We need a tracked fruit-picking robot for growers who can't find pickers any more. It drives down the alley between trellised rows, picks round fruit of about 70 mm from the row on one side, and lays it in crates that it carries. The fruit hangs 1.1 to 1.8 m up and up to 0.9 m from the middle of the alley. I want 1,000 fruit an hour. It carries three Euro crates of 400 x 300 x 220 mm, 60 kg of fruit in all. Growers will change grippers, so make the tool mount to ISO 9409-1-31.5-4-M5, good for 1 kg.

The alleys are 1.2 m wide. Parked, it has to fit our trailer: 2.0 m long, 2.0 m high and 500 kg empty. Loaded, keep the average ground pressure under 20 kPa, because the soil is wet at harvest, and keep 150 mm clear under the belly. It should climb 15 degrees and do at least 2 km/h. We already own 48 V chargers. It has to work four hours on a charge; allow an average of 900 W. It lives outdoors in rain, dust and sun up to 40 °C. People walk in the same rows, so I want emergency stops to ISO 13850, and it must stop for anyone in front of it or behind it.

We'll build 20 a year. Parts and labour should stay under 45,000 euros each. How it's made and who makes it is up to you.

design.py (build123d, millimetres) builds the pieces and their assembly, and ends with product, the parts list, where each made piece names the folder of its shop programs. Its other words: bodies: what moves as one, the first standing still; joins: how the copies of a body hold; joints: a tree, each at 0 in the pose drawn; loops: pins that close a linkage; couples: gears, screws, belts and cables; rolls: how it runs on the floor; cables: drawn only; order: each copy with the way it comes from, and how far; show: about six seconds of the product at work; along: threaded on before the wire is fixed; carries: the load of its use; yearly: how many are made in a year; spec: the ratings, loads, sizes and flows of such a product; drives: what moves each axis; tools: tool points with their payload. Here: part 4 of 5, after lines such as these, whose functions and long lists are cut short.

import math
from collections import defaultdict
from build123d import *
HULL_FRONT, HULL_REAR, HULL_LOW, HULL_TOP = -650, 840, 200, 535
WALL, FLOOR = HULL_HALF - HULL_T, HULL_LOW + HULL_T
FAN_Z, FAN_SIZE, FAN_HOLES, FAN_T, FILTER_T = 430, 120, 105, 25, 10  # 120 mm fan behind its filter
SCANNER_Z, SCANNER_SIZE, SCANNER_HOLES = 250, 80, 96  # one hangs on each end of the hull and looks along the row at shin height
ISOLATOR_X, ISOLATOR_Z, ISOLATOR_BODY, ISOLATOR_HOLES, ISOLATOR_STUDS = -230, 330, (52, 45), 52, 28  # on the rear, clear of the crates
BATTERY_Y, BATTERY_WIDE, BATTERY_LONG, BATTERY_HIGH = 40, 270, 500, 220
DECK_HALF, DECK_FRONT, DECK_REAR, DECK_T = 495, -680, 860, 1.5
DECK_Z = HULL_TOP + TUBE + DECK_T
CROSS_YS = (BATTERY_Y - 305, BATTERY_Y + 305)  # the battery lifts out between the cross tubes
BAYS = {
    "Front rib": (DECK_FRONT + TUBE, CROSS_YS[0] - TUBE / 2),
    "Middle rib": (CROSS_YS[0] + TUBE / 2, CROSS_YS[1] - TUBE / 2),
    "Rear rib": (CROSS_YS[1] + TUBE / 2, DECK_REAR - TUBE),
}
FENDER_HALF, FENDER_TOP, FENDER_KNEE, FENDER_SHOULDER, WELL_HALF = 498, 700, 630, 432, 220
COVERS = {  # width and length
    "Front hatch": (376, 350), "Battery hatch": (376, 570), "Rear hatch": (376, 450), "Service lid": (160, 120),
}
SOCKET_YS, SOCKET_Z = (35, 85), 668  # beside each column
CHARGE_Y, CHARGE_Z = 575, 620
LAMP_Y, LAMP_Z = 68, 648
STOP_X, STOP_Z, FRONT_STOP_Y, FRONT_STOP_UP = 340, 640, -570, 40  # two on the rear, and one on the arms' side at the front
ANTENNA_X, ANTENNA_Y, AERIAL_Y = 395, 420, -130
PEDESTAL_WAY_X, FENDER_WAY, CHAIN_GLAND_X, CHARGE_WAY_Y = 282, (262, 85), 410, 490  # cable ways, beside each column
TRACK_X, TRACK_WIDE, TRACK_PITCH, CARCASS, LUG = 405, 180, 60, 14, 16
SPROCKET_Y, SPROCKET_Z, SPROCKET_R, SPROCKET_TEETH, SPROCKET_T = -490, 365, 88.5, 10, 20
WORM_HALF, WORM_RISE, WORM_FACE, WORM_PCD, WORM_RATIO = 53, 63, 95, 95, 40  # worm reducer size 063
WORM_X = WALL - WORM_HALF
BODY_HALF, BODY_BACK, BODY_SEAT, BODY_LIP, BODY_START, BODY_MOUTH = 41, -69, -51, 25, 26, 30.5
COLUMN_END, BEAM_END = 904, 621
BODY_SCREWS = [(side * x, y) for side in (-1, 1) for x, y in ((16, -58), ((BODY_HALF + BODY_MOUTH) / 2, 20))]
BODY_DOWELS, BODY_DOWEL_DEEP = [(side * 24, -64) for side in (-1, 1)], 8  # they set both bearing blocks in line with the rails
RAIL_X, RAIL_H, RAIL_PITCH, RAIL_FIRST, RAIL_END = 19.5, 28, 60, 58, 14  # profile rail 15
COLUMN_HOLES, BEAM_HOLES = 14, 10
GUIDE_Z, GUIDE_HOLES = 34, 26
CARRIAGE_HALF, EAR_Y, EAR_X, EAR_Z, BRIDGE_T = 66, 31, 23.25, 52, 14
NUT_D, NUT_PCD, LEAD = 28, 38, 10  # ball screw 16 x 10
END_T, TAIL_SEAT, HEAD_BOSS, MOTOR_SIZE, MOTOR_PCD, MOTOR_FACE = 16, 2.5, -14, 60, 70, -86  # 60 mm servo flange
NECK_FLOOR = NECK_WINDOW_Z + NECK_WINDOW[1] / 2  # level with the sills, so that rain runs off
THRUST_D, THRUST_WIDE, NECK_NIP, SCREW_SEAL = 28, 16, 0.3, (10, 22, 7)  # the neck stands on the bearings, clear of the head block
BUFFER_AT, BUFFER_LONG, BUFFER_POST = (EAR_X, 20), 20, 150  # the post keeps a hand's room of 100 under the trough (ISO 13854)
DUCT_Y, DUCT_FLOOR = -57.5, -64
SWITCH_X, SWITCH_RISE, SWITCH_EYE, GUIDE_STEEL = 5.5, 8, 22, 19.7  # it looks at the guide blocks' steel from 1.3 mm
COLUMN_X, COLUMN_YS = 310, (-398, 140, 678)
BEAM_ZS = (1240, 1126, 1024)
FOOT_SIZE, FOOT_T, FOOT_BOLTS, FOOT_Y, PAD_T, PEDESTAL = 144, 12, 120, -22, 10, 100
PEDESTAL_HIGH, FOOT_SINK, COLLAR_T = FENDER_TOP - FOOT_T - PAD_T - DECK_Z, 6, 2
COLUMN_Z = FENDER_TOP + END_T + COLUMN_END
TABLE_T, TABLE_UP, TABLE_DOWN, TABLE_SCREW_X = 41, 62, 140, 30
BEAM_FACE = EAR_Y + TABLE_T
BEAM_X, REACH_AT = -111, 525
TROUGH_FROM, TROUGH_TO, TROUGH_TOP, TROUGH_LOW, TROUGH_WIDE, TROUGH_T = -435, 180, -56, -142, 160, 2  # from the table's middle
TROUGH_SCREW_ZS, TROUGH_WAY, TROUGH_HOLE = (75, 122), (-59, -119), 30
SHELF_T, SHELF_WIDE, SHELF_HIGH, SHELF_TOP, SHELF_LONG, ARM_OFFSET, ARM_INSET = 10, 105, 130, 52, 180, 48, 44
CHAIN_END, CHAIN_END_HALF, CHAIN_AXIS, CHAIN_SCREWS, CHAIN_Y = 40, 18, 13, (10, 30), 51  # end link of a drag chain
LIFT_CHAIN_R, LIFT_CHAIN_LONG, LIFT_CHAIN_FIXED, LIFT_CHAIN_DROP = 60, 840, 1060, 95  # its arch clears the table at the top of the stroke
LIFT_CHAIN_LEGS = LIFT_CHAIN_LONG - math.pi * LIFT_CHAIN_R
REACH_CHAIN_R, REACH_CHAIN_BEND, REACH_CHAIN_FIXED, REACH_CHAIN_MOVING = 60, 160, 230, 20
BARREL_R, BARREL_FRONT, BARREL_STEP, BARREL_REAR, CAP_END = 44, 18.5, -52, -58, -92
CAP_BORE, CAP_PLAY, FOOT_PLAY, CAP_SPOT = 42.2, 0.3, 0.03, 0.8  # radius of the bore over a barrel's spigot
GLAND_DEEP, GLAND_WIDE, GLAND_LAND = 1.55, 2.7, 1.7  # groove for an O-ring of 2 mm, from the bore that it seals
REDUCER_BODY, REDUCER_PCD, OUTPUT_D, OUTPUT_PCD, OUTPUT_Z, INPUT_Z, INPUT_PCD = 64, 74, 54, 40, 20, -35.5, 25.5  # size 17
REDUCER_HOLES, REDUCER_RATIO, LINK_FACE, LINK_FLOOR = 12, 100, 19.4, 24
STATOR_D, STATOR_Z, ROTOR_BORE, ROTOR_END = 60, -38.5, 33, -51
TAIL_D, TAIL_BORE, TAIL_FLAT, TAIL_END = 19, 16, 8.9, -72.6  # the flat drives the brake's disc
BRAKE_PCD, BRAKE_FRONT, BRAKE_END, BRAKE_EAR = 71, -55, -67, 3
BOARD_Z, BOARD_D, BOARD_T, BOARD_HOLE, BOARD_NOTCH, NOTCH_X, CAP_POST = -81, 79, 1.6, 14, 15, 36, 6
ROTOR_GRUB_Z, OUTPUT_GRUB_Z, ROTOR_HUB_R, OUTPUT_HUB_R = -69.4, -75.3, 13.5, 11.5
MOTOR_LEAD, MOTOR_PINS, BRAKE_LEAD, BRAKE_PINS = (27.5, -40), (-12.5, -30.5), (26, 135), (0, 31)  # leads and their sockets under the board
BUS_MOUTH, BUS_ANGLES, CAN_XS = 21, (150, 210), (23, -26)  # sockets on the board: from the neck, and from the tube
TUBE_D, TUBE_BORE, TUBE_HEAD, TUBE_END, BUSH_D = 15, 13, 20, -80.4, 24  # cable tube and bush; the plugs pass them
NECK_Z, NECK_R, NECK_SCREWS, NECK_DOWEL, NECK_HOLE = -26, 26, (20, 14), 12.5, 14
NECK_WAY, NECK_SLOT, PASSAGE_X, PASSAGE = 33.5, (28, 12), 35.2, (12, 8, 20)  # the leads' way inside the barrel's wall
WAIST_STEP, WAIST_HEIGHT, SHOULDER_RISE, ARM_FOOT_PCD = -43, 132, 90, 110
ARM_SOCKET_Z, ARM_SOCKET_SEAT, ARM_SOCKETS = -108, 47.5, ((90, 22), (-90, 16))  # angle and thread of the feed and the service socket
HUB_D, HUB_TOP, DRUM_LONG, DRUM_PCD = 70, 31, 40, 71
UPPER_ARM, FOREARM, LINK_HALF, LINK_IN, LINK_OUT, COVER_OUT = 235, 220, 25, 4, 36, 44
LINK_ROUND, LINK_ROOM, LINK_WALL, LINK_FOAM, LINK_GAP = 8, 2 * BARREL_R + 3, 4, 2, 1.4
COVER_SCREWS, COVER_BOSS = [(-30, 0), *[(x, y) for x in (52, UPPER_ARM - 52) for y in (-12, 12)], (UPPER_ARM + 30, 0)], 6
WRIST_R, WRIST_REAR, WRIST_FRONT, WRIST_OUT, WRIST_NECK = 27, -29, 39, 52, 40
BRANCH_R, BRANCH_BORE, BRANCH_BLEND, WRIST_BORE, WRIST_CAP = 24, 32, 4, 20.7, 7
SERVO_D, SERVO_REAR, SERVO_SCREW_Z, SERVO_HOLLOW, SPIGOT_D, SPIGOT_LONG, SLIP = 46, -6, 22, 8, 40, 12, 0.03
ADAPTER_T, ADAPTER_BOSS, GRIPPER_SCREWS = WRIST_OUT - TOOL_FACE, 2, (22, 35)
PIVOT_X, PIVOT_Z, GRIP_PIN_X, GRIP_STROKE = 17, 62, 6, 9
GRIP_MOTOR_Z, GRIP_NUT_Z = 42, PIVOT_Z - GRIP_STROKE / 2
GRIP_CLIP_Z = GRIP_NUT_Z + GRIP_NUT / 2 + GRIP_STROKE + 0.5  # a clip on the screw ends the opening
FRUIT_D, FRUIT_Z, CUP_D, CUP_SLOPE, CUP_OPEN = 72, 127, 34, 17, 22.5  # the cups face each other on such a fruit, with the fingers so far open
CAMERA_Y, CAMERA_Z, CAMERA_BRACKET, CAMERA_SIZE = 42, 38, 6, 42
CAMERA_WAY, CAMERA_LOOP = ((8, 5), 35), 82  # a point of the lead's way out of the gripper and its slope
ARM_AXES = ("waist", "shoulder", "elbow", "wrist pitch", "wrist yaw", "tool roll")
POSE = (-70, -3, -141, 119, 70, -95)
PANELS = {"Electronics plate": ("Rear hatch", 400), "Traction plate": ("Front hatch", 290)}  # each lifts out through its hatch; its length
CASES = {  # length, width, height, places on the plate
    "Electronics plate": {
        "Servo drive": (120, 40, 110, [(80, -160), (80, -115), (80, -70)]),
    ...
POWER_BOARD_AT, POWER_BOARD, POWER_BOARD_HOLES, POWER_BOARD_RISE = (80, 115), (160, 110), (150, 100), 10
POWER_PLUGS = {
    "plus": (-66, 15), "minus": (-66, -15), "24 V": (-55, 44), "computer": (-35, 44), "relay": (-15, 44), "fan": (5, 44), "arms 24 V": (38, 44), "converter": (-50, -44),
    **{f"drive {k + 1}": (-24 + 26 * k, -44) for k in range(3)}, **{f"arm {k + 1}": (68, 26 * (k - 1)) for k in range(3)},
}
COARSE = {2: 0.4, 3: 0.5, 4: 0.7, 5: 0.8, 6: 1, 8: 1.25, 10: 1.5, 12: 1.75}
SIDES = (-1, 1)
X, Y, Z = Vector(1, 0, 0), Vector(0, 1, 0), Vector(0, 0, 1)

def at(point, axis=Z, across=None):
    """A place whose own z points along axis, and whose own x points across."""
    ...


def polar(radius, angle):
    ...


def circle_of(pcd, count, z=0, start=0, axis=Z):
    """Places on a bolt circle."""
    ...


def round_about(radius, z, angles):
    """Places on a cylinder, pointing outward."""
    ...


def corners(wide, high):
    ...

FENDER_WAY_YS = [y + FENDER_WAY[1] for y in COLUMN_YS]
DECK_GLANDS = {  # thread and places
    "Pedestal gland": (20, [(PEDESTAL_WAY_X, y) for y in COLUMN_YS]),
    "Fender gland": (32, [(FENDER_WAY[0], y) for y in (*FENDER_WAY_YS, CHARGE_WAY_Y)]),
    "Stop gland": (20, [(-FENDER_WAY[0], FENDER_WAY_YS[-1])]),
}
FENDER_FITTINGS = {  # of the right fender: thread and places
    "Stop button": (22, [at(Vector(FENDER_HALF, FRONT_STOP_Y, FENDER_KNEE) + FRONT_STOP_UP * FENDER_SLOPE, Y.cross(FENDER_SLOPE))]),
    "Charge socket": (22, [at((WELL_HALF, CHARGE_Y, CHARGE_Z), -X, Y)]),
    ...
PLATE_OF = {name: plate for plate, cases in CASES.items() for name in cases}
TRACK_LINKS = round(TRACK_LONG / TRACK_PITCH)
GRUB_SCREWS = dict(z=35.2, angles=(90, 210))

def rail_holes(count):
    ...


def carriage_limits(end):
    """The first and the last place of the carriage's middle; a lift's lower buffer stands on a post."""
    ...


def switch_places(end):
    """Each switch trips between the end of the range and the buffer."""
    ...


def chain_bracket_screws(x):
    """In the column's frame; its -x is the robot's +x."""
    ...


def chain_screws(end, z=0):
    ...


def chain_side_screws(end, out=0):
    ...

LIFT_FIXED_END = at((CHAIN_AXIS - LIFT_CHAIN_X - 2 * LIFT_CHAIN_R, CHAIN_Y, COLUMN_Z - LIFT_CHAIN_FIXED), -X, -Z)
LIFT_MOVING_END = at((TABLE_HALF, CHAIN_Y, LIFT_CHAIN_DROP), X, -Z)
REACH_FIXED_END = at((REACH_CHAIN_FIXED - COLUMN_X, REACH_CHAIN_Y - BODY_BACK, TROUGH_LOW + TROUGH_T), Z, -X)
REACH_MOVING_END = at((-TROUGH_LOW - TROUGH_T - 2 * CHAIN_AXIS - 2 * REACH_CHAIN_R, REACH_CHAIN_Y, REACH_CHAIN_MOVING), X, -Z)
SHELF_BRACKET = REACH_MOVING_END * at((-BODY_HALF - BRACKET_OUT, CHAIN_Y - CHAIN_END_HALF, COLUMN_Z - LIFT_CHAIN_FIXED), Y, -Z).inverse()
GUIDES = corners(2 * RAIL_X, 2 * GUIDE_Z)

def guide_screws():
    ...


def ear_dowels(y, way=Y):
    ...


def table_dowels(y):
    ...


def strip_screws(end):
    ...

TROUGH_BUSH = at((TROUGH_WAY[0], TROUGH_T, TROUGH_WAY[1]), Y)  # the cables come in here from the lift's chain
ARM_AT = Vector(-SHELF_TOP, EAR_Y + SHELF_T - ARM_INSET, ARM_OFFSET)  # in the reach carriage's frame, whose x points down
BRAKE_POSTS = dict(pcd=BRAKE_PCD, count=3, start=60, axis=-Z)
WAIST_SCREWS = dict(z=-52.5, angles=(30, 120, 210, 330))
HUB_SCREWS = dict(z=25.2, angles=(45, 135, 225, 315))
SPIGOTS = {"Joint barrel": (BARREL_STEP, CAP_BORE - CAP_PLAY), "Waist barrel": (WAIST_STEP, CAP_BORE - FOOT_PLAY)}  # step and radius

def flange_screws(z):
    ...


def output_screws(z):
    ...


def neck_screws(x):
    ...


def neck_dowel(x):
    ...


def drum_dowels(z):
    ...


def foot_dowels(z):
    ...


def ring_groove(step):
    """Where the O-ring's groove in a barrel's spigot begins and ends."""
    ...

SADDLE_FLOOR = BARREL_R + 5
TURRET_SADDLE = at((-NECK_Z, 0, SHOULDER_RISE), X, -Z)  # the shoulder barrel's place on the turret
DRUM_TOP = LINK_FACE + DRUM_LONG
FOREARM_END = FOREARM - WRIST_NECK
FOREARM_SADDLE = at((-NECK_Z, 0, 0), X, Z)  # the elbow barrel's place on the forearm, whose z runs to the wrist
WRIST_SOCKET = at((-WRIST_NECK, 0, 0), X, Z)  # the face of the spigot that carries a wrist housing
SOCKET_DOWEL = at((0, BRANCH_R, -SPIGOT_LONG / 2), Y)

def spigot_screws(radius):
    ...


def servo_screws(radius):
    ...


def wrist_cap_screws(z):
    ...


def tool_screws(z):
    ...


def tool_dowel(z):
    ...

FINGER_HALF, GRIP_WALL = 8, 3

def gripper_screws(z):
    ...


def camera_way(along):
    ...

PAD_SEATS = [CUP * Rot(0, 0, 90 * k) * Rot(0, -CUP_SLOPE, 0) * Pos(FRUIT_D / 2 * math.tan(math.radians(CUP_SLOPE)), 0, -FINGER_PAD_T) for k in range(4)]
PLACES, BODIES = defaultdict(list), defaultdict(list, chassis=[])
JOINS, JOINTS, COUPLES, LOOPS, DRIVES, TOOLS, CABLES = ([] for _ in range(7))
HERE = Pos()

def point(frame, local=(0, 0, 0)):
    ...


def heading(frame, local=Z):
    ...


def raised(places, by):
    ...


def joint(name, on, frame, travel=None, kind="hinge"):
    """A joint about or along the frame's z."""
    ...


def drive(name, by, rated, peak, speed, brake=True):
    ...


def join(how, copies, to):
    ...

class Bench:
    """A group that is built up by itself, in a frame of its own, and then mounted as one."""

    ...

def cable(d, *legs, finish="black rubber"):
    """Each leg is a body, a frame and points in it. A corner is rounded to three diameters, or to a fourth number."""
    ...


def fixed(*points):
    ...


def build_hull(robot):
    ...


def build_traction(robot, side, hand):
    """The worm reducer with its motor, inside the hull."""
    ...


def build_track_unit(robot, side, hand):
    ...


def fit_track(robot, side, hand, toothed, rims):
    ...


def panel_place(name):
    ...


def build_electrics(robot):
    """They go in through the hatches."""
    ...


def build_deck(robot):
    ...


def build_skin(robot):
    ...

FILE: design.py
# ---------------------------------------------------------------- picking units


def build_axis(name, kind, frame, on, stands):
    """A lift or a reach slide; its carriage stands so far from the screw's shoulder."""
    lifts = kind == "Lift"
    profile, end, holes, post = ("Column", COLUMN_END, COLUMN_HOLES, BUFFER_POST) if lifts else ("Beam", BEAM_END, BEAM_HOLES, 0)
    joint(name, on, frame, [z - stands for z in carriage_limits(end)], "slide")
    turning = joint(f"{name} screw", on, frame)

    slide = Bench(f"{name} carriage", frame * Pos(0, 0, stands), name)
    carriage = slide.put("Carriage")
    join("press", slide.fasten("Dowel 5x16", ear_dowels(EAR_Y - 8)), carriage)
    slide.step([slide.copy(f"{kind} guide block", at((x, BODY_SEAT, z), Y, Z)) for x, z in GUIDES], -40 * Y)
    slide.fasten("Cap screw M4x8", guide_screws())
    screw, nut = slide.step([slide.copy(f"{kind} screw", Pos(0, 0, -stands), turning), slide.copy(f"{kind} nut", Pos(0, 0, -CARRIAGE_HALF))], (stands - end - 100) * Z)
    slide.fasten("Cap screw M5x20", circle_of(NUT_PCD, 4, -CARRIAGE_HALF - 10, 45, -Z), body=name)

    axis = Bench(name, frame, on)
    axis.put(profile)
    axis.fasten("Switch post", switch_places(end), 100)
    axis.fasten("Limit switch", raised(switch_places(end), SWITCH_RISE), 100)
    axis.fasten("Button screw M3x10", raised(switch_places(end), SWITCH_RISE + 6))
    axis.step([axis.copy(f"{kind} rail", at((side * RAIL_X, BODY_SEAT, RAIL_FIRST), Y, Z)) for side in SIDES], 90 * Y)
    axis.fasten("Cap screw M4x16", [at((side * RAIL_X, BODY_SEAT + 9.7, z), Y) for side in SIDES for z in rail_holes(holes)])
    axis.mount(slide, (end + 60) * Z)

    head = Bench(f"{name} head", frame, on)
    housing = head.put("Head block")
    join("press", head.fasten("Dowel 4x16", [Pos(x, y, BODY_START + BODY_DOWEL_DEEP - 16) for x, y in BODY_DOWELS]), housing)
    head.put("Buffer", Pos(*BUFFER_AT, BODY_START), 20 * Z)
    axis.mount(head, -110 * Z)
    axis.fasten("Cap screw M5x30", [at((x, y, BODY_START - END_T), -Z) for x, y in BODY_SCREWS])
    pair = Pos(0, 0, -THRUST_WIDE)
    axis.step([axis.copy("Thrust bearing inner ring", pair, turning), axis.copy("Thrust bearing outer ring", pair)], -60 * Z)
    axis.put("Bearing nut", pair, -50 * Z, body=turning)
    neck = Bench(f"{name} neck", frame, on)
    housing = neck.put("Motor neck")
    neck.put("Screw seal", Pos(0, 0, NECK_FLOOR), -70 * Z, press=housing)
    axis.mount(neck, -80 * Z)
    coupling = axis.put("Coupling", HERE, -60 * Z, body=turning, clamp=screw)
    face = at((0, 0, MOTOR_FACE), -Z, -X)
    motor = axis.step([axis.copy(f"{kind} motor", face), axis.copy(f"{kind} motor shaft", face, turning)], -50 * Z)
    join("clamp", [coupling], motor[1])  # its screws are tightened through the neck's windows
    axis.fasten("Cap screw M5x90", circle_of(MOTOR_PCD, 4, MOTOR_FACE - 8, 45, -Z))

    tail = Bench(f"{name} tail", frame * Pos(0, 0, end), on)
    housing = tail.put("End block")
    join("press", tail.fasten(f"Dowel 4x{30 if lifts else 16}", [Pos(x, y, -BODY_DOWEL_DEEP) for x, y in BODY_DOWELS]), housing)
    if lifts:
        tail.put("Buffer post", at((*BUFFER_AT, 0), -Z), -20 * Z)
    tail.put("Buffer", at((*BUFFER_AT, -post), -Z), -20 * Z)
    axis.mount(tail, 100 * Z)
    rings = axis.step([axis.copy("Tail bearing inner ring", Pos(0, 0, end + TAIL_SEAT), turning), axis.copy("Tail bearing outer ring", Pos(0, 0, end + TAIL_SEAT))], 30 * Z)
    join("press", rings[1:], housing)
    axis.put("Circlip", Pos(0, 0, end + 11.05), 20 * Z, body=turning, snap=screw)
    if lifts:
        axis.put("Column foot", Pos(0, 0, end + END_T), 30 * Z)
    axis.fasten(f"Cap screw M5x{35 if lifts else 30}", [Pos(x, y, end + END_T + (FOOT_T - FOOT_SINK) * lifts) for x, y in BODY_SCREWS])
    axis.put(f"{profile} strip", HERE, 30 * Y)
    axis.fasten("Button screw M3x8", strip_screws(end))

    COUPLES.append({"follows": turning, "drive": name, "ratio": -360 / LEAD, "between": [screw, nut], "unit": True})
    drive(name, motor, *((700, 2000, 300) if lifts else (350, 1000, 500)))
    return axis, slide.frame


def fit_encoder(bench, kind, frame, body, grub):
    """A hub with its magnet disc, held by a grub screw."""
    place, hub = bench.frame.inverse() * frame, Bench(f"{kind.lower()} encoder {len(PLACES[f'{kind} hub']) + 1}", frame, body)
    carrier = hub.put(f"{kind} hub")
    hub.put(f"{kind} magnet disc", HERE, -10 * Z, glue=carrier)
    bench.mount(hub, 15 * Vector(heading(place, -Z)))
    bench.fasten("Grub screw M3x4", [place * screw for screw in grub], 40, body)


def build_joint(name, barrel_piece, frame, case, output, turned):
    """Motor, reducer, brake and encoder in one barrel. The output stands turned by so much."""
    rotor = joint(f"{name} rotor", case, frame)
    core = Bench(f"{name} core", frame, rotor)
    housing, disc, generator = core.step([core.copy("Reducer housing", body=case), core.copy("Reducer output", Rot(0, 0, turned), output), core.copy("Reducer input")])
    shaft = core.put("Rotor shaft", HERE, -30 * Z)
    core.fasten("Cap screw M3x20", circle_of(INPUT_PCD, 6, ROTOR_END, axis=-Z))
    magnets = core.put("Rotor", HERE, -45 * Z, glue=shaft)

    unit = Bench(name, frame, case)
    shell = unit.put(barrel_piece)
    unit.put("O-ring 81x2", Pos(0, 0, sum(ring_groove(SPIGOTS[barrel_piece][0])) / 2), -20 * Z)
    coils = unit.put("Stator", HERE, -30 * Z, glue=shell)
    unit.mount(core, 100 * Z)
    unit.fasten("Cap screw M3x12", flange_screws(7))
    unit.put("Joint seal", HERE, 20 * Z, press=housing)  # it is stretched on by hand
    unit.step([unit.copy("Brake"), unit.copy("Brake disc", body=rotor)], -30 * Z)
    unit.fasten("Standoff M3x20", circle_of(z=BARREL_REAR - BRAKE_EAR, **BRAKE_POSTS))
    fit_encoder(unit, "Rotor", frame, rotor, round_about(TAIL_FLAT + 4, ROTOR_GRUB_Z, [0]))
    COUPLES.append({"follows": rotor, "drive": name, "ratio": -REDUCER_RATIO if output == name else REDUCER_RATIO, "between": [generator, disc], "unit": True})
    drive(name, [coils, magnets], 24, 54, 180)
    for d, lead, start, (x, y), way in ((3, MOTOR_LEAD, STATOR_Z - 14.5, MOTOR_PINS, 1), (2, BRAKE_LEAD, BRAKE_END, BRAKE_PINS, -1)):
        cable(d, (case, frame, [(*polar(*lead), start), (*polar(*lead), BOARD_Z + 3), (x + way * 6.5 * d, y, BOARD_Z + 3), (x + way * 2 * d, y, BOARD_Z + 3)]))
    return unit


def close_joint(bench, frame, case, output, capped=True):
    """Once the cable tube is in: its encoder, the board, and last the cap."""
    fit_encoder(bench, "Output", frame, output, round_about(TUBE_D / 2 - 0.1 + 4, OUTPUT_GRUB_Z, [0]))
    back, top = Vector(heading(frame, -Z)), BOARD_Z - BOARD_T
    bench.put("Joint board", frame * at((0, 0, BOARD_Z), -Z, X), 20 * back, body=case)
    bench.fasten("Standoff M3x6" if capped else "Cap screw M3x6", [frame * place for place in circle_of(z=top, **BRAKE_POSTS)], body=case)
    if capped:
        bench.put("Joint cap", frame, 50 * back, body=case)
        bench.fasten("Sealing screw M3x6", [frame * place for place in circle_of(z=CAP_END + CAP_SPOT, **BRAKE_POSTS)], body=case)


def within(angle, limit):
    return -limit - angle, limit - angle


def build_gripper(k, frame):
    hand, nut, turning = f"tool roll {k}", f"grip {k}", f"grip screw {k}"
    joint(nut, hand, frame, (0, GRIP_STROKE), "slide")
    joint(turning, hand, frame)
    tool = Bench(f"gripper {k}", frame, hand)
    body = tool.put("Gripper body")
    motor = tool.step([tool.copy("Gripper motor", Pos(0, 0, GRIP_MOTOR_Z)), tool.copy("Gripper screw", Pos(0, 0, GRIP_MOTOR_Z), turning)], -90 * Z)
    tool.fasten("Cap screw M2x6", [Pos(side * 5.5, 0, GRIP_MOTOR_Z + GRIP_WALL) for side in SIDES])
    cross = Bench(f"gripper nut {k}", frame * Pos(0, 0, GRIP_NUT_Z), nut)
    runner = cross.put("Gripper nut")
    join("press", cross.fasten("Dowel 3x16", [at((side * GRIP_PIN_X, -FINGER_HALF, 0), Y) for side in SIDES]), runner)
    tool.mount(cross, 30 * Z)
    tool.put("Gripper clip", Pos(0, 0, GRIP_CLIP_Z), 20 * Y, body=turning, snap=motor[1])
    lever, swing = Vector(PIVOT_X - GRIP_PIN_X, 0, PIVOT_Z - GRIP_NUT_Z), 2 * math.degrees(math.atan(GRIP_STROKE / 2 / (PIVOT_X - GRIP_PIN_X)))
    for turn, name in ((0, f"outer finger {k}"), (180, f"inner finger {k}")):
        half = Rot(0, 0, turn)
        finger = Bench(name, frame * half, joint(name, hand, frame * half * at((PIVOT_X, 0, PIVOT_Z), Y), (0, round(swing, 1))))
        blade = finger.put("Finger")
        join("glue", finger.fasten("Finger pad", PAD_SEATS, 15), blade)
        tool.mount(finger, 3 * Vector(point(half, lever)))
        join("glue", tool.fasten("Dowel 3x26", [half * at((PIVOT_X, 13, PIVOT_Z), -Y)]), body)
        LOOPS.append({"between": [name, nut], "type": "slot", "at": point(finger.frame, (GRIP_PIN_X, 0, GRIP_NUT_Z)), "axis": heading(finger.frame, Y), "along": heading(finger.frame, lever)})
    tool.put("Camera", Pos(0, CAMERA_Y, CAMERA_Z), 40 * Z)
    tool.fasten("Cap screw M3x10", [at((side * 10, CAMERA_Y, CAMERA_Z - CAMERA_BRACKET), -Z) for side in SIDES])
    COUPLES.append({"follows": turning, "drive": nut, "ratio": -360 / COARSE[5], "between": [motor[1], runner]})
    drive(nut, motor, 170, 200, 8, brake=False)  # the screw locks itself
    TOOLS.append({"on": body, "at": point(frame, (0, 0, FRUIT_Z)), "payload_kg": 1})
    cable(3, (hand, frame, [(0, -5.5, -ADAPTER_T - 4), (0, -5.5, GRIP_MOTOR_Z - 34)]))
    return tool


def wire_arm(base, turret, link, crook, wrists, tool):
    """Each is a body and its frame. The leads lie side by side: 48 V and CAN go from board to board; 24 V and the camera's lead pass the boards by."""
    shoulder, level, inlet = (turret[0], turret[1] * TURRET_SADDLE), BOARD_Z - 5, ARM_SOCKET_SEAT - 14

    def by_neck(y):
        return [(SADDLE_FLOOR + 4, y, NECK_Z), (NECK_WAY + 4, y, NECK_Z - 4), (PASSAGE_X, y, NECK_Z - 24), (PASSAGE_X, y, level)]

    def to_shoulder(y):
        return (*turret, [(0, y, LINK_FLOOR)]), (*shoulder, by_neck(y))

    def to_elbow(y):
        return (*link, [(0, -y, -DRUM_LONG), (0, -y, 34), (UPPER_ARM, -y, 34), (UPPER_ARM, -y, 10)])

    def in_wrist(y, end):
        return [(-WRIST_NECK, y, 0), (-33, y, 0), (-18, y, SERVO_REAR - 9.5), (0, end, SERVO_REAR - 9.5), (0, end, SERVO_REAR)]

    def by_tube(y):
        return [(0, y, level), (0, y, BRAKE_FRONT)]

    neck_side, tube_side = ([(*polar(r, angle), level) for r in (3, BUS_MOUTH)] for angle in BUS_ANGLES)
    y, low = -0.5, ARM_SOCKET_Z - 3
    cable(4, (*base, [(-2.6, inlet, low), (*neck_side[0][:2], low), *neck_side]))
    cable(4, (*base, [tube_side[1], *by_tube(y)]), *to_shoulder(y), (*shoulder, neck_side))
    cable(4, (*shoulder, [tube_side[1], *by_tube(y)]), to_elbow(y), (*crook, [*by_tube(y)[::-1], tube_side[1]]))

    (neck_side, tube_side), y = ((x + 3, 0, level + 1.5) for x in CAN_XS), 2.5
    cable(2, (*base, [(4, inlet, ARM_SOCKET_Z), (36, 0, ARM_SOCKET_Z), (36, 0, neck_side[2]), neck_side]))
    cable(2, (*base, [tube_side, *by_tube(y)]), *to_shoulder(y), (*shoulder, [neck_side]))
    cable(2, (*shoulder, [tube_side, *by_tube(y)]), to_elbow(y), (*crook, [*by_tube(y)[::-1], tube_side]))
    cable(2, (*crook, [neck_side, *by_neck(y)[::-1]]), (*wrists[0], in_wrist(y, 8)))
    cable(2, (*base, [(0, 10 - ARM_SOCKET_SEAT, ARM_SOCKET_Z), (0, inlet, ARM_SOCKET_Z)]))

    def past_the_boards(y):
        rising = [(y, inlet, ARM_SOCKET_Z + 3), (0, y, ARM_SOCKET_Z + 3), by_tube(y)[1]]
        return (*base, rising), *to_shoulder(y), (*shoulder, by_tube(y)), to_elbow(y), (*crook, [*by_tube(y)[::-1], *by_neck(y)[::-1]])

    for wrist in wrists:
        cable(3, *(past_the_boards(4.6) if wrist is wrists[0] else ()), (*wrist, in_wrist(4.6, 12)))
    out, top = camera_way(27), CAMERA_Z + 12
    over_the_camera = [camera_way(-8), out, (0, CAMERA_LOOP, out.Z), (0, CAMERA_LOOP, top), (0, CAMERA_Y + CAMERA_SIZE / 2, top)]
    cable(3, *past_the_boards(-4), *[(*wrist, in_wrist(0, 0)) for wrist in wrists], (*tool, over_the_camera))


def build_arm(robot, k, foot, on):
    """The waist goes on the shelf first; the rest of the arm is built aside and set on its hub."""
    frame = foot * Pos(0, 0, WAIST_HEIGHT)
    waist, shoulder, elbow = (f"{axis} {k}" for axis in ARM_AXES[:3])
    turn, lean, bend, *wrist = POSE
    turret = frame * Rot(0, 0, turn)
    upper = turret * TURRET_SADDLE * Rot(0, 0, 180 + lean)
    link = upper * Pos(0, 0, DRUM_LONG)
    crook = link * Pos(UPPER_ARM, 0) * Rot(0, 0, bend)
    fore = crook * FOREARM_SADDLE.inverse()
    joint(waist, on, frame, within(turn, 175))
    joint(shoulder, waist, upper, within(lean, 135))
    joint(elbow, shoulder, crook, within(bend, 150))

    def bolt_on(bench, piece, place, body):
        out = Vector(heading(place))
        carried = bench.put(piece, place, 40 * out, body=body)
        bench.fasten("Cap screw M3x8", [place * screw for screw in output_screws(LINK_FLOOR)], body=body)
        bench.put("Cable tube", place, 140 * out, body=body, press=carried)
        return carried

    def on_neck(piece, place, saddle, body, unit):
        neck = Bench(f"{piece.lower()} {k}", place, body)
        neck.put(piece)
        unit.put("Dowel 5x12", neck_dowel(BARREL_R - 6), 20 * X, press=unit.steps[0]["put"])
        neck.mount(unit, 40 * Vector(heading(saddle, -X)))
        neck.fasten("Cap screw M4x12", [saddle * screw for screw in neck_screws(SADDLE_FLOOR)])
        return neck

    base = Bench(f"arm base {k}", HERE, on)
    flange = base.put("Arm foot", frame)
    join("press", base.step([base.copy("Dowel 5x16", foot * place) for place in foot_dowels(-8)], -26 * Z), flange)
    feed, service = (frame * round_about(ARM_SOCKET_SEAT, ARM_SOCKET_Z, [angle])[0] for angle, _ in ARM_SOCKETS)
    base.fasten("Arm socket", [feed], 20)
    base.fasten("Service socket", [service], 20)
    core = Bench(f"waist unit {k}", HERE, on)
    core.mount(build_joint(waist, "Waist barrel", frame, on, waist, turn))
    bolt_on(core, "Waist hub", turret, waist)
    close_joint(core, frame, on, waist, capped=False)
    base.mount(core, 60 * Z)
    base.fasten("Countersunk screw M3x8", [frame * place for place in round_about(BARREL_R + 1, **WAIST_SCREWS)])
    robot.mount(base, 60 * Z)
    robot.fasten("Cap screw M5x16", [foot * place for place in circle_of(ARM_FOOT_PCD, 4, 8, 45)], body=on)
    robot.put("Arm plug", feed, 30 * Y, body=on)

    arm = Bench(f"arm {k}", HERE, waist)
    arm.steps = on_neck("Turret", turret, TURRET_SADDLE, waist, build_joint(shoulder, "Joint barrel", turret * TURRET_SADDLE, waist, shoulder, 180 + lean)).steps
    drum = bolt_on(arm, "Shoulder drum", upper, shoulder)
    join("press", arm.fasten("Dowel 4x10", [upper * place for place in drum_dowels(DRUM_TOP - 6)], body=shoulder), drum)
    out = Vector(heading(link))
    shell = arm.put("Upper arm", link, 40 * out, body=shoulder)
    arm.fasten("Cap screw M4x12", [link * place for place in circle_of(DRUM_PCD, 6, LINK_FLOOR, 30)], body=shoulder)
    arm.mount(on_neck("Forearm", fore, FOREARM_SADDLE, elbow, build_joint(elbow, "Joint barrel", crook, elbow, shoulder, -bend)), -30 * out)
    arm.fasten("Cap screw M3x8", [link * Pos(UPPER_ARM, 0) * screw for screw in output_screws(LINK_FLOOR)], body=shoulder)
    arm.put("Cable tube", link * Pos(UPPER_ARM, 0), 120 * out, body=shoulder, press=shell)
    arm.put("Cable bush", link * Pos(0, 0, LINK_FLOOR), 25 * out, body=shoulder, snap=shell)
    close_joint(arm, turret * TURRET_SADDLE, waist, shoulder)
    close_joint(arm, crook, elbow, shoulder)
    arm.put("Upper arm gasket", link * Pos(0, 0, LINK_OUT - (LINK_FOAM - LINK_GAP) / 2), 40 * out, body=shoulder, glue=shell)
    arm.put("Upper arm cover", link, 40 * out, body=shoulder)
    arm.fasten("Sealing screw M3x10", [link * Pos(x, y, LINK_FLOOR + COVER_BOSS) for x, y in COVER_SCREWS], 30, shoulder)

    spigot, carrier, wrists = fore * Pos(0, 0, FOREARM_END), elbow, []
    for axis, angle in zip(ARM_AXES[3:], wrist):
        name, place = f"{axis} {k}", spigot * WRIST_SOCKET.inverse()
        joint(name, carrier, place, within(angle, 180))
        unit, cap = Bench(name, place, carrier), Bench(f"{name} cap", place, carrier)
        housing = unit.put("Wrist housing")
        unit.put("Dowel 4x8", WRIST_SOCKET * SOCKET_DOWEL * Pos(0, 0, -8), -20 * Y, press=housing)
        case, output = ("Tool servo", "Tool flange") if axis == ARM_AXES[-1] else ("Wrist servo", "Wrist output")
        servo = unit.step([unit.copy(case), unit.copy(output, Rot(0, 0, angle), name)], 60 * Z)
        unit.fasten("Countersunk screw M3x8", servo_screws(WRIST_R))
        arm.mount(unit, 20 * Vector(heading(spigot)))
        arm.fasten("Button screw M3x8", [spigot * screw for screw in spigot_screws(BRANCH_R)], body=carrier)
        cap.put("Wrist cap")
        cap.put("O-ring 38x2", Pos(0, 0, WRIST_REAR + GLAND_LAND + GLAND_WIDE / 2), 15 * Z)
        arm.mount(cap, 20 * Vector(heading(place, -Z)))
        arm.fasten("Cap screw M2x8", [place * screw for screw in wrist_cap_screws(WRIST_REAR - 2.5)], body=carrier)
        drive(name, servo, 3, 8, 180)
        wrists.append((carrier, place))
        spigot, carrier = place * Rot(0, 0, angle) * Pos(0, 0, WRIST_OUT), name
    out, adapter = Vector(heading(spigot)), Bench(f"adapter {k}", spigot, carrier)
    plate = adapter.put("Tool adapter")
    adapter.put("Dowel 5x16", tool_dowel(-ADAPTER_T - 4), 25 * Z, press=plate)
    arm.mount(adapter, 20 * out)
    arm.fasten("Countersunk screw M5x16", [spigot * screw for screw in tool_screws(0)], body=carrier)
    arm.mount(build_gripper(k, spigot), 20 * out)
    for screw in gripper_screws(4):  # the fingers are opened for the driver
        arm.put("Cap screw M3x10", spigot * screw, 80 * out, 60 * Vector(heading(spigot, screw.position.Y * Y)), body=carrier)
    wire_arm((on, frame), (waist, turret), (shoulder, link), (elbow, crook), wrists, (carrier, spigot))
    robot.mount(arm, 60 * Z)
    robot.fasten("Countersunk screw M4x16", [turret * place for place in round_about(BARREL_R, **HUB_SCREWS)], body=waist)


def chain_end(bench, piece, seat, screw, places):
    """A drag chain's end link, screwed on by its floor or by its side."""
    bench.put(piece, seat, 30 * Vector(heading(places[0] if "Button" in screw else places[0] * Rot(180, 0, 0))))
    bench.fasten(screw, places, 35)
    return bench.frame * seat

def build_unit(robot, k):
    y, z, lift, reach = COLUMN_YS[k - 1], BEAM_ZS[k - 1], f"lift {k}", f"reach {k}"
    column, carriage = build_axis(lift, "Lift", at((COLUMN_X, y, COLUMN_Z), -Z, -X), "chassis", COLUMN_Z - z)
    collar = column.put("Foot collar", at((0, FOOT_Y, COLUMN_END + END_T), -Z, X), -1150 * Z)
    join("glue", [f"Column foot-{k}", "Right fender-1"], collar)
    column.put("Chain bracket", HERE, -30 * X)
    column.fasten("Cap screw M5x12", chain_bracket_screws(BODY_HALF + 3))
    ends = [chain_end(column, "Chain end", LIFT_FIXED_END, "Cap screw M4x8", chain_side_screws(LIFT_FIXED_END, 3))]
    robot.mount(column, 60 * Z)
    robot.fasten("Cap screw M8x22", [Pos(COLUMN_X + u, y + FOOT_Y + v, FENDER_TOP) for u, v in corners(FOOT_BOLTS, FOOT_BOLTS)])

    beam, slide = build_axis(reach, "Reach", at((BEAM_X, y + BEAM_FACE - BODY_BACK, z), X, -Z), lift, REACH_AT)
    table = Bench(f"table {k}", carriage, lift)
    plate = table.put("Lift table")
    join("press", table.fasten("Dowel 5x12", table_dowels(BEAM_FACE - 7)), plate)
    ends.append(chain_end(table, "Chain end", LIFT_MOVING_END, "Button screw M4x10", chain_screws(LIFT_MOVING_END, 3)))
    table.mount(beam, 30 * Y)
    table.fasten("Cap screw M6x25", [at((u, BEAM_FACE - 12, v), -Y) for u, v in corners(2 * TABLE_SCREW_X, 2 * RAIL_X)], 60)
    robot.mount(table, 60 * Y)
    robot.fasten("Cap screw M5x25", [carriage * at((u, EAR_Y + 12, v), Y) for u, v in corners(2 * EAR_X, 2 * EAR_Z)], 150, lift)

    trough = Bench(f"trough {k}", Pos(COLUMN_X, y + BEAM_FACE, z), lift)
    tray = trough.put("Chain trough")
    trough.put("Trough bush", TROUGH_BUSH, 15 * Y, snap=tray)
    ends.append(chain_end(trough, "Reach chain end", REACH_FIXED_END, "Button screw M4x12", chain_screws(REACH_FIXED_END, 3)))
    trough.fasten("Lock nut M4", [place * Rot(180, 0, 0) for place in chain_screws(REACH_FIXED_END, -TROUGH_T)], 12)
    robot.mount(trough, 130 * Y)
    robot.fasten("Button screw M5x10", [trough.frame * at((side * TABLE_SCREW_X, TROUGH_T, -v), Y) for side in SIDES for v in TROUGH_SCREW_ZS], body=lift)

    shelf = Bench(f"shelf {k}", slide, reach)
    shelf.put("Arm shelf")
    shelf.put("Chain bracket", SHELF_BRACKET, 30 * Y)
    shelf.fasten("Cap screw M5x12", [SHELF_BRACKET * place for place in chain_bracket_screws(BODY_HALF + 3)])
    ends.append(chain_end(shelf, "Reach chain end", REACH_MOVING_END, "Button screw M4x12", chain_screws(REACH_MOVING_END, 3)))
    shelf.fasten("Lock nut M4", [place * Rot(180, 0, 0) for place in chain_screws(REACH_MOVING_END, -3)], 12)
    robot.mount(shelf, 120 * Y)
    robot.fasten("Cap screw M5x20", [slide * at((u, EAR_Y + SHELF_T, v), Y) for u, v in corners(2 * EAR_X, 2 * EAR_Z)], body=reach)
    foot = slide * at(ARM_AT, -X, Z)
    build_arm(robot, k, foot, reach)
    wire_unit(k, column.frame, beam.frame, foot, *ends)


# ---------------------------------------------------------------- harness
# Rails
#   48 V: battery, 125 A fuse, isolator, two contactors in series; then the traction controller (2 x 60 A peak), the brake chopper and the power board
#   48 V, power board: 15 A for each servo drive, for each arm (7 A at rated load, 15 A peak, on XT30 plugs) and for the arm converter
#   24 V 20 A, arm converter, behind the contactors: 7.5 A an arm for wrists and gripper (2.8 A at rated load, 7 A peak)
#   48 V, 15 A fuse between isolator and contactors: the converter
#   24 V 10 A, converter, fused on the power board: computer (which feeds cameras and antenna), safety relay (which feeds scanners, radio stop and lamp), fan
#   48 V, 30 A fuse ahead of the isolator: the charge socket
# Motors; encoder and brake share the cable of their motor
#   track motors and their brakes: traction controller, 10 mm cable (3 x 6 mm2)
#   lift and reach motors and their brakes: the unit's servo drive, 7 mm cable (3 x 1.5 mm2); their limit switches, in series, go to the same drive
#   waist, shoulder, elbow: the joint board behind each, which reads the rotor's and the output's magnet disc, and lets the brake off from 48 V with half the time on
#   wrist servos with their brakes, gripper motor: 24 V and CAN, handed on through each output
# Data
#   four CAN lines from the computer, each a chain with 120 ohm at both ends: one through traction controller and servo drives, and one up each arm to its gripper
#   each camera has a coaxial lead of its own: through the hollow wrists and joints to the arm's plug, and on with that arm's CAN pair to the computer
# Stop circuit: three stop buttons, both scanners and the radio stop go to the safety relay. It has all drives brake at once (stop category 1), with the chopper
# taking what they give back; half a second later it takes their torque away and drops both contactors. Every brake then falls shut, and the reach motors' windings are shorted.
# At the start the second contactor closes a second after the first, once the drives have charged through the precharge relay and its resistor.
# Mirror contacts report a welded contactor or relay, and bar the next start. Plugs that fit the same socket have the same poles.
# In the drag chains: PUR chain cable, rated for a moving bend radius of 7.5 diameters (7 mm: arm supply, reach motor) or 10 (5 mm: coaxial lead with CAN pair)
# Cables are tied to the deck's tubes and to the end links of the drag chains; the ties and the small plugs are not drawn

HARNESS_Z, LANE_X, DUCT_X = 500, 182, -3  # cables that pass the battery keep clear of its hatch


def on_case(name, u=0, v=0, index=0):
    """A terminal on the top of a unit on one of the plates."""
    *_, high, spots = CASES[PLATE_OF[name]][name]
    return Vector(point(panel_place(PLATE_OF[name]), (spots[index][0] + u, spots[index][1] + v, high)))


def on_power_board(name):
    return Vector(point(panel_place("Electronics plate") * Pos(*POWER_BOARD_AT, POWER_BOARD_RISE + BOARD_T), POWER_PLUGS[name]))


def over(start, level, *rest):
    """From a terminal straight up, along at that level, and straight to the last point."""
    return [start, *[(*tuple(p)[:2], level) for p in (start, *rest)], rest[-1]]


def by_lane(start, level, lane, end):
    """The same, and round the battery's hatch if that lies between the two."""
    low, high = sorted((start.Y, tuple(end)[1]))
    passed = [(lane, y) for y in (BATTERY_Y - 250, BATTERY_Y + 280) if low + 40 < y < high - 40]
    return over(start, level, *passed[:: 1 if start.Y == low else -1], end)


def wire_unit(k, column, beam, foot, *ends):
    y, z, lift, reach = COLUMN_YS[k - 1], BEAM_ZS[k - 1], f"lift {k}", f"reach {k}"
    level, lane = HARNESS_Z + 22 - 9 * k, LANE_X + 10 * k
    bend = (LIFT_CHAIN_LEGS + LIFT_CHAIN_FIXED + z - LIFT_CHAIN_DROP) / 2
    mouths = [Vector(point(end, (CHAIN_END, 0, CHAIN_AXIS))) for end in ends]

    def lift_chain(v, out=0):
        """A line through the chain, so far to the side of its middle and so far outside it."""
        legs = [mouth + Vector(way * out, v, 0) for mouth, way in zip(mouths[:2], (1, -1))]
        return ("chassis", HERE, legs[:1]), (lift, HERE, [*arch(legs[0], legs[1], Z, bend), legs[1]])

    def reach_chain(v, out=0):
        legs = [mouth + Vector(0, v, way * out) for mouth, way in zip(mouths[2:], (-1, 1))]
        return (lift, HERE, [legs[0], *arch(legs[0], legs[1], -X, -REACH_CHAIN_BEND)]), (reach, HERE, legs[1:])

    def arch(first, second, way, begins):
        span = second - first
        radius = (span - way * span.dot(way)).length / 2
        return [(*(leg + way * (begins + radius - leg.dot(way))), radius) for leg in (first, second)]

    for chain in (lift_chain, reach_chain):
        for side in SIDES:
            for out in (-8, 0, 8):
                cable(8, *chain(side * (CHAIN_END_HALF - 4), out), finish="black plastic")

    def up_the_pedestal(d, u, start, *rest):
        way = [(PEDESTAL_WAY_X + u, y, DECK_Z + 22), (COLUMN_X - u, y + DUCT_Y, FENDER_TOP - 45)]
        cable(d, fixed(*by_lane(start, level - d, lane + 5 * d, way[0]), way[1]), ("chassis", column, rest))

    socket, lead = MOTOR_FACE - 14, DUCT_FLOOR + SWITCH_RISE + 2
    up_the_pedestal(7, DUCT_X, on_case("Servo drive", -40, 0, k - 1), (DUCT_X, DUCT_Y, COLUMN_END), (DUCT_X, DUCT_Y, -20), (0, -38, -70), (0, -38, socket))
    for frame, end, body in ((column, COLUMN_END, "chassis"), (beam, BEAM_END, lift)):
        near, far = (place.position.Z for place in switch_places(end))
        cable(3, (body, frame, [(SWITCH_X, lead, near + SWITCH_EYE + 4), (SWITCH_X, DUCT_FLOOR + 2, near + 70), (SWITCH_X, DUCT_FLOOR + 2, far - 50), (SWITCH_X, lead, far - 4)]))
    up_the_pedestal(3, 4, on_case("Servo drive", -20, 0, k - 1), (4, DUCT_Y, COLUMN_END), (SWITCH_X, lead, switch_places(COLUMN_END)[1].position.Z + SWITCH_EYE + 4))
    cable(3, (lift, beam, [(4, lead, switch_places(BEAM_END)[0].position.Z - 4), (4, lead, -20), (6, -38, -70), (6, -38, socket)]))

    def through_the_chain(start, u, v, side, drop):
        """u and v place the cable in the glands, and side in the chain."""
        gland, way = Vector(CHAIN_GLAND_X + u, y + CHAIN_Y + v, FENDER_TOP), Vector(FENDER_WAY[0] + u, FENDER_WAY_YS[k - 1] + v, FENDER_TOP - 55)
        rising = [*by_lane(start, level - drop, lane + drop, way), gland - 55 * Z, gland + 80 * Z, mouths[0] + side * Y - 160 * Z]
        return fixed(*rising), *lift_chain(side)

    def through_the_bush(u, v):
        return [Vector(COLUMN_X + TROUGH_WAY[0] + u, y + BEAM_FACE + way, z + TROUGH_WAY[1] + v) for way in (-25, 30)]

    behind, inside = through_the_bush(-3, 6)
    to_the_motor = [Vector(BEAM_X + 150, y + BEAM_FACE + 30, inside.Z), Vector(BEAM_X + 20, y + BEAM_FACE + 22, z - 50), Vector(BEAM_X - 40, y + BEAM_FACE + 22, z - 50)]
    motor = through_the_chain(on_case("Servo drive", 10, 0, k - 1), -3.7, -2.5, -6.3, 0)
    cable(7, *motor, (lift, HERE, [(mouths[1].X, y + CHAIN_Y - 6.3, inside.Z), inside, *to_the_motor]), (lift, beam, [(-3, -38, -75), (-3, -38, socket)]))
    for d, start, u, v, side, drop in ((7, on_power_board(f"arm {k}"), 3.7, -2.5, 0.9, 9), (5, on_case("Computer", 80 - 15 * k - 10, 45), 0, 4, 7.1, 18)):
        inside, low, tail = through_the_bush(u + 2, -3)[1], mouths[3].Z - foot.position.Z, ARM_SOCKET_SEAT + 48
        along = 2 * side - 8
        rise = [(along, mouths[3].Y - foot.position.Y + along, low), (along, tail + 25, low), (along / 2, tail + 25, ARM_SOCKET_Z + WAIST_HEIGHT), (along / 2, tail, ARM_SOCKET_Z + WAIST_HEIGHT)]
        in_trough = [(mouths[1].X, y + CHAIN_Y + side, inside.Z), (inside.X, mouths[2].Y + along, mouths[2].Z)]
        cable(d, *through_the_chain(start, u, v, side, drop), (lift, HERE, in_trough), *reach_chain(along), (reach, foot, rise))

    cable(6, fixed(*over(on_power_board(f"drive {k}"), 370 + 8 * k, on_case("Servo drive", 45, 0, k - 1))))
    for v in SOCKET_YS:
        way = (FENDER_WAY[0] + 7, FENDER_WAY_YS[k - 1] + (v - 60) / 5, SOCKET_Z - 25)
        behind = [(WELL_HALF + 38, y + v + 28, SOCKET_Z), (WELL_HALF + 25, y + v, SOCKET_Z), (WELL_HALF + 10, y + v, SOCKET_Z)]
        cable(3, fixed(*by_lane(on_case("Computer", 70 - 10 * k, v / 2 - 50), level + 6, lane + 44 + v / 12, way), *behind))


def wire_hull():
    plus, minus = (Vector(side * 80, BATTERY_Y + BATTERY_LONG / 2 - 45, FLOOR + BATTERY_HIGH + 12) for side in SIDES)
    red = dict(finish="red rubber")

    def lead(d, start, level, end, lane=-LANE_X, **words):
        cable(d, fixed(*by_lane(start, level, lane, end)), **words)

    def through_the_deck(d, start, level, lane, gland, top, *rest, **words):
        cable(d, fixed(*by_lane(start, level, lane, (*gland, top)), *rest), **words)

    # 48 V
    lead(9, plus, HARNESS_Z - 25, on_case("Main fuse", -25), **red)
    for side, start, level in zip(SIDES, (on_case("Main fuse", 25), on_case("Contactor", 12, 10, 1)), (ISOLATOR_Z, ISOLATOR_Z + 30)):
        lug = Vector(ISOLATOR_X + side * ISOLATOR_STUDS / 2, HULL_REAR - ISOLATOR_BODY[1] - 22, ISOLATOR_Z)
        cable(9, fixed(start, (start.X, start.Y, level), (lug.X, lug.Y - 130, level), lug - 40 * Y, lug), **red)
    lead(9, on_case("Contactor", -12, 10, 1), 335, on_case("Contactor", -12, -10), **red)
    lead(9, on_case("Contactor", 12, -10), HARNESS_Z - 50, on_case("Traction controller", -70, 45), **red)
    lead(9, on_case("Contactor", 12, 10), 372, on_power_board("plus"), **red)
    lead(9, minus, HARNESS_Z - 25, on_power_board("minus"))
    cable(9, fixed(*over(minus, HARNESS_Z, (LANE_X, minus.Y), (LANE_X, CROSS_YS[0]), on_case("Traction controller", 70, 45))))
    lead(8, on_case("Traction controller", 70, -20), 315, on_case("Brake chopper", 0, -30))
    lead(3, on_case("Contactor", -12, 0, 1), 305, on_case("Precharge relay", -8), **red)
    lead(3, on_case("Precharge relay", 8), 280, on_case("Precharge resistor", 18), **red)
    lead(3, on_case("Precharge resistor", -18), 310, on_case("Contactor", 12, 0), **red)
    lead(5, on_case("Contactor", 12, -2, 1), 315, on_case("Converter fuse", 15), **red)
    lead(5, on_case("Converter fuse", -15), 285, on_case("Converter", -40, -20), **red)
    lead(5, on_case("Converter", 40, -20), 300, on_power_board("minus"))
    lead(6, on_power_board("converter"), 300, on_case("Arm converter", -50))
    lead(6, on_case("Main fuse", 33, 8), 300, on_case("Charge fuse", 15), **red)
    for side, start, level, colour in ((1, on_case("Charge fuse", -15), 400, red), (-1, on_power_board("minus"), 410, {})):
        pin = Vector(WELL_HALF + 15, CHARGE_Y + 5 * side, CHARGE_Z)
        through_the_deck(6, start, level, 0, (FENDER_WAY[0] + 4 * side, CHARGE_WAY_Y + 3), CHARGE_Z + 25, pin + (50 + 5 * side) * X, pin, **colour)
    for side in SIDES:
        socket = Vector(side * WORM_X, SPROCKET_Y + WORM_FACE + 38, SPROCKET_Z + WORM_RISE + 48)
        start = on_case("Traction controller", 30 * side, 45)
        cable(10, fixed(start, (start.X, start.Y, socket.Z + 4), (side * 160, socket.Y + 90, socket.Z + 4), socket + Vector(0, 90, 4), socket + 30 * Y, socket))

    # 24 V and data
    lead(6, on_case("Converter", 40, 20), 320, on_power_board("24 V"))
    lead(8, on_case("Arm converter", 50), 330, on_power_board("arms 24 V"))
    lead(5, on_power_board("computer"), HARNESS_Z - 10, on_case("Computer", -65, 45))
    lead(4, on_power_board("relay"), 365, on_case("Safety relay", 42))
    lead(3, on_power_board("fan"), HARNESS_Z + 22, (55, HULL_FRONT + 25, FAN_Z + FAN_SIZE / 2))
    lead(4, on_case("Computer", -30, 45), 310, on_case("Traction controller", -45, -45))
    lead(4, on_case("Computer", -50, 45), HARNESS_Z, on_case("Safety relay", -42))
    for u, lane, start in ((-54, -LANE_X - 10, on_case("Traction controller", -60, -45)), (54, 0, on_case("Safety relay", 30, -12))):  # CAN, and safe torque off
        drives = [on_case("Servo drive", u, 0, index) for index in range(3)][:: 1 if u < 0 else -1]
        lead(4, start, HARNESS_Z - 10 if u < 0 else 360, drives[0], lane)
        for first, second in zip(drives, drives[1:]):
            lead(4, first, 355, second)
    through_the_deck(3, on_case("Computer", -60, -40), HARNESS_Z + 28, LANE_X, (FENDER_WAY[0], CHARGE_WAY_Y - 6), STOP_Z, (ANTENNA_X, ANTENNA_Y, STOP_Z), (ANTENNA_X, ANTENNA_Y, FENDER_TOP - 12))

    # stop circuit
    for index in range(2):
        lead(4, on_case("Safety relay", 10 * index, -12), 352, on_case("Contactor", 0, 18, index))
    lead(4, on_case("Safety relay", 20, -12), 358, on_case("Precharge relay", 0, 8))
    lead(4, on_case("Safety relay", -10, -12), HARNESS_Z + 8, on_case("Traction controller", -75, -45))
    lead(5, on_case("Safety relay", -20, -12), HARNESS_Z + 8, on_case("Radio stop", -20), -LANE_X - 10)
    through_the_deck(3, on_case("Radio stop", 20), HARNESS_Z + 28, 0, (FENDER_WAY[0] - 3, FENDER_WAY_YS[0] + 8), STOP_Z, (ANTENNA_X, AERIAL_Y, STOP_Z), (ANTENNA_X, AERIAL_Y, FENDER_TOP - 12))
    for way, wall, level in ((-1, HULL_FRONT, HARNESS_Z), (1, HULL_REAR, 360)):
        cable(5, fixed(*by_lane(on_case("Safety relay", -30 + 5 * way, 12), level, -LANE_X - 20, (-80, wall - way * 22, SCANNER_Z + 50)), (0, wall - way * 22, SCANNER_Z), (0, wall, SCANNER_Z)))
    for side in SIDES:
        gland, button = (side * (FENDER_WAY[0] - 3), FENDER_WAY_YS[-1] + 8 * (side > 0)), Vector(side * STOP_X, DECK_REAR - 47, STOP_Z)
        through_the_deck(4, on_case("Safety relay", -10 + 7 * side, 12), HARNESS_Z + 15, 0, gland, STOP_Z, button - 25 * Y, button)
    button = FENDER_FITTINGS["Stop button"][1][0]
    round_the_pedestal = [(430, FENDER_WAY_YS[0], STOP_Z - 15), (400, FRONT_STOP_Y + 60, DECK_Z + 18), point(button, (0, 0, -70)), point(button, (0, 0, -47))]
    through_the_deck(4, on_case("Safety relay", 10, 12), HARNESS_Z + 28, LANE_X + 6, (FENDER_WAY[0] - 8, FENDER_WAY_YS[0] + 3), STOP_Z, *round_the_pedestal)
    lamp = Vector(WELL_HALF + 14, LAMP_Y, LAMP_Z)
    through_the_deck(3, on_case("Safety relay", 20, 12), HARNESS_Z + 28, LANE_X + 12, (FENDER_WAY[0] - 8, FENDER_WAY_YS[1] + 3), LAMP_Z, lamp + 12 * X, lamp)


HANDS = dict(zip(SIDES, ("left", "right")))
ROBOT = Bench("robot")
build_hull(ROBOT)
for side, hand in HANDS.items():
    build_traction(ROBOT, side, hand)
RUNNING_GEAR = {side: build_track_unit(ROBOT, side, hand) for side, hand in HANDS.items()}
build_deck(ROBOT)
build_electrics(ROBOT)
build_skin(ROBOT)
for side, hand in HANDS.items():
    fit_track(ROBOT, side, hand, *RUNNING_GEAR[side])
for k in range(1, len(COLUMN_YS) + 1):
    build_unit(ROBOT, k)
wire_hull()


def made(material, finish, *names):
    return {name: {"folder": name.lower().replace(" ", "_"), "material": material, "finish": finish} for name in names}


def bought(what, material, finish, grams, *threads):
    return {"bought": what, "material": material, "finish": finish, "grams": grams, **({"threads": sum(threads, [])} if threads else {})}


def threads(places, d, depth, pitch=None, male=False):
    return [{"male": male, "d": d, "pitch": pitch or COARSE[d], "from": point(place), "to": point(place, (0, 0, -depth))} for place in places]


def stud(d, length, pitch=None, z=0):
    return threads([Pos(0, 0, z)], d, length, pitch, male=True)


STANDARDS = {
    "Cap screw": "ISO4762", "Button screw": "ISO7380", "Countersunk screw": "ISO10642", "Hex bolt": "ISO4017", "Grub screw": "ISO4026",
    "Lock nut": "ISO10511", "Nut": "ISO4032", "Washer": "ISO7089", "Clinch nut": "CLINCH", "Stud": "STUD", "Dowel": "ISO2338", "O-ring": "ORING",
}
REDUCER = "strain wave reducer, hollow unit 17, 100 to 1, 24 N m, bore 19"
FRAMELESS = "frameless torque motor 60 x 10, bore 33, 48 V, 0.5 N m at 5.5 A, 1.4 N m peak"
BRAKE = "spring-applied brake 24 V 6 W, 0.6 N m, 60 x 12"
WRIST_SERVO = "sealed geared servo 24 V 20 W, 100 to 1, 3 N m, holding brake, absolute encoder, CAN, hollow shaft 8"
TOOL_SERVO = WRIST_SERVO + ", tool flange ISO 9409-1-31.5-4-M5"
GRIP_MOTOR = "gear motor 16 mm, 24 V 6 W, 600 rpm, with M5 lead screw grooved for a clip, encoder and CAN driver"
WORM_REDUCER = "worm reducer size 063, 40 to 1, hollow shaft 25, sealed"
TRACTION_MOTOR = "brushless servo motor 80 mm, 48 V 1 kW, 3000 rpm, 3.2 N m, brake and encoder"
FLANGE_UNIT = "four-bolt flange bearing 206, bore 30, square housing 108, with grub screws"
THRUST_PAIR = "sealed angular contact bearing pair 7001-2RS DF, 12 x 28 x 16"
STEEL, ALUMINIUM, SHEET = "mild steel S235", "aluminium 6061-T6", "aluminium 5052-H32"
GREY, BLACK, SILVER = "#c9ccd2 paint", "black paint", "aluminium"


def axis_pieces(kind, end, holes, watts, grams):
    screw, rail = f"ball screw and nut 16 x 10, thread {end} long, ends machined", f"profile rail and carriage 15, standard, {(holes - 1) * RAIL_PITCH + 2 * RAIL_END} long, 11.4 kN"
    motor = f"servo motor 60 mm, 48 V {watts} W, 3000 rpm, holding brake for the rated torque, absolute encoder"
    return {
        f"{kind} screw": bought(screw, "hardened steel", "bright steel", round(1.45 * end + 45), stud(12, 11.5, 1, -15)),
        f"{kind} nut": bought(screw, "hardened steel", "bright steel", 241),
        f"{kind} rail": bought(rail, "hardened steel", "bright steel", round(1.45 * ((holes - 1) * RAIL_PITCH + 2 * RAIL_END))),
        f"{kind} guide block": bought(rail, "hardened steel", "bright steel", 180, threads([Pos(u, v, RAIL_H) for u, v in corners(GUIDE_HOLES, GUIDE_HOLES)], 4, 5)),
        f"{kind} motor": bought(motor, "aluminium", BLACK, grams),
        f"{kind} motor shaft": bought(motor, "steel", "bright steel", 220),
    }


PIECES = {
    **made("structural steel S355", BLACK, "Hull", "Hull front", "Hull rear", "Bulkhead"),
    **made(STEEL, BLACK, "Outer plate", "Inner plate", "Outrigger", "Outrigger flange", "Tension lug", "Side plate post", "Battery strap", "Battery stop"),
    **made(STEEL, GREY, "Side tube", "End tube", "Inner tube", "Cross tube", "Bolt sleeve", "Deck plate", "Pedestal", "Pedestal pad", "Pedestal rib", *BAYS),
    **made(SHEET, BLACK, "Side plate"),
    **made(SHEET, GREY, "Nose", "Left cheek", "Right cheek", "Left fender", "Right fender", "Fender front", "Fender end", "Fender tab", "Cowl hood", "Cowl front", "Cowl back", "Cowl rib"),
    **made("aluminium 6063-T6", GREY, "Crate stop"),
    **made(SHEET, "#c8203c paint", "Front band"),
    **made(SHEET, "#5a1f28 paint", "Grille"),
    **made(STEEL, "zinc steel", "Tension bar", "Tension link", "Bearing cap", "Axle collar"),
    **made("steel C45", "blackened steel", "Sprocket hub", "Drive shaft", "Axle"),
    **made("wear steel 450 HB", "blackened steel", "Sprocket"),
    **made("acetal (POM)", "black plastic", "Roller", "Idler"),
    **made("stainless steel 304", "stainless steel", "Rubbing strip"),
    **made(SHEET, GREY, *COVERS, "Chain trough"),
    **made(SHEET, SILVER, *PANELS, "Column strip", "Beam strip"),
    **made("rubber EPDM", "black rubber", "Finger pad", "Foot collar"),
    **made("foam", "black rubber", *[f"{name} gasket" for name in (*COVERS, "Upper arm")]),
    **made("aluminium 6063-T6", SILVER, "Column", "Beam", "Chain bracket", "Arm shelf"),
    **made(ALUMINIUM, SILVER, "Head block", "End block", "Carriage", "Column foot", "Lift table", "Arm foot", "Waist barrel", "Joint barrel", "Waist hub", "Turret", "Shoulder drum", "Upper arm", "Forearm", "Cable tube"),
    **made(ALUMINIUM, SILVER, "Rotor hub", "Output hub", "Wrist housing", "Tool adapter"),
    **made(ALUMINIUM, BLACK, "Motor neck"),
    **made("steel C45", "bright steel", "Rotor shaft"),
    **made("brass C360", "brass", "Gripper nut"),
    **made("PA12", "#c4c7cc paint", "Joint cap", "Upper arm cover", "Wrist cap"),
    **made("PA12", "#2c2e33 plastic", "Gripper body", "Finger"),
    **made("FR4", "green plastic", "Joint board", "Power board"),
    **{name: {"bought": f"{standard} {name.split()[-1]}"} for name in PLACES for family, standard in STANDARDS.items() if name.rsplit(" ", 1)[0] == family},
    **{f"Flange bolt M{d}x{long}": bought(f"hex flange bolt M{d} x {long}, class 8.8, zinc plated, DIN 6921", "steel, class 8.8", "zinc steel", grams, stud(d, long - 1.5 * COARSE[d], z=-1.5 * COARSE[d]))
       for d, long, grams in ((8, 16, 15), (8, 20, 16), (10, 35, 35), (12, 16, 39), (12, 25, 46), (12, 30, 50))},
    **{f"Standoff M3x{long}": bought(f"brass spacer bolt M3 x {long}, hexagon 5.5, stud 6", "brass", "brass", long / 5, stud(3, 6), threads([Pos(0, 0, long)], 3, min(7.8, long - 2))) for long in (6, 10, 20)},
    **{f"Panel nut M{d}": bought(f"panel nut M{d} x 1.5, brass", "brass", "nickel", d / 4, threads([Pos(0, 0, 3)], d, 3, 1.5)) for d in (16, 20, 22, 25, 32)},
    **{f"Sealing screw M{d}x{long}": bought(f"sealing button screw M{d} x {long}, stainless, with an O-ring in its head", "stainless steel", "stainless steel", grams, stud(d, long))
       for d, long, grams in ((3, 6, 0.6), (3, 10, 0.8), (6, 8, 3.3))},
    "Switch post": bought(f"male-female hexagon standoff M3 x {SWITCH_RISE} + 5, 5.5 across flats, brass", "brass", "brass", 1.6, stud(3, 5), threads([Pos(0, 0, SWITCH_RISE)], 3, 6)),
    "Buffer post": bought(f"male-female hexagon standoff M5 x {BUFFER_POST} + 7, 8 across flats, steel", "steel", "zinc steel", 64, stud(5, 7), threads([Pos(0, 0, BUFFER_POST)], 5, 13)),
    "Tolerance ring": bought("tolerance ring 47 x 14 for a housing, corrugated stainless strip", "stainless steel", "stainless steel", 7),
    **{name: bought(f"cable gland M{thread} x 1.5 with a seal that is drilled for its leads, IP68", "plastic", "black plastic", round(thread**2 / 31), stud(thread, 8, 1.5))
       for name, (thread, _) in (*DECK_GLANDS.items(), ("Chain gland", FENDER_FITTINGS["Chain gland"]))},
    "Large washer M10": bought("large washer ISO7093 M10, 30 x 2.5", "steel", "zinc steel", 12),
    "Key": bought("parallel key DIN6885 A 8 x 7 x 40, steel C45", "steel C45", "bright steel", 17),
    "Circlip": bought("retaining ring for a 10 mm shaft, 1 thick", "spring steel", "blackened steel", 0.4),
    **{f"{name} bearing {part} ring": bought(f"sealed deep groove ball bearing {size}", "bearing steel", "bright steel", round(grams * share))
       for name, size, grams in (("Wheel", "6204-2RS, 20 x 47 x 14", 108), ("Tail", "6000-2RS, 10 x 26 x 8", 19)) for part, share in (("inner", 0.3), ("outer", 0.7))},
    "Thrust bearing inner ring": bought(THRUST_PAIR, "bearing steel", "bright steel", 16),
    "Thrust bearing outer ring": bought(THRUST_PAIR, "bearing steel", "bright steel", 30),
    "Flange bearing": bought(FLANGE_UNIT, "cast iron", BLACK, 960),
    "Flange bearing ring": bought(FLANGE_UNIT, "bearing steel", "bright steel", 140, threads(round_about(20, **GRUB_SCREWS), 6, 5)),
    "Track": bought(f"rubber track {TRACK_WIDE} x {TRACK_PITCH} x {TRACK_LINKS} with aramid cords", "rubber", "black rubber", 13000),
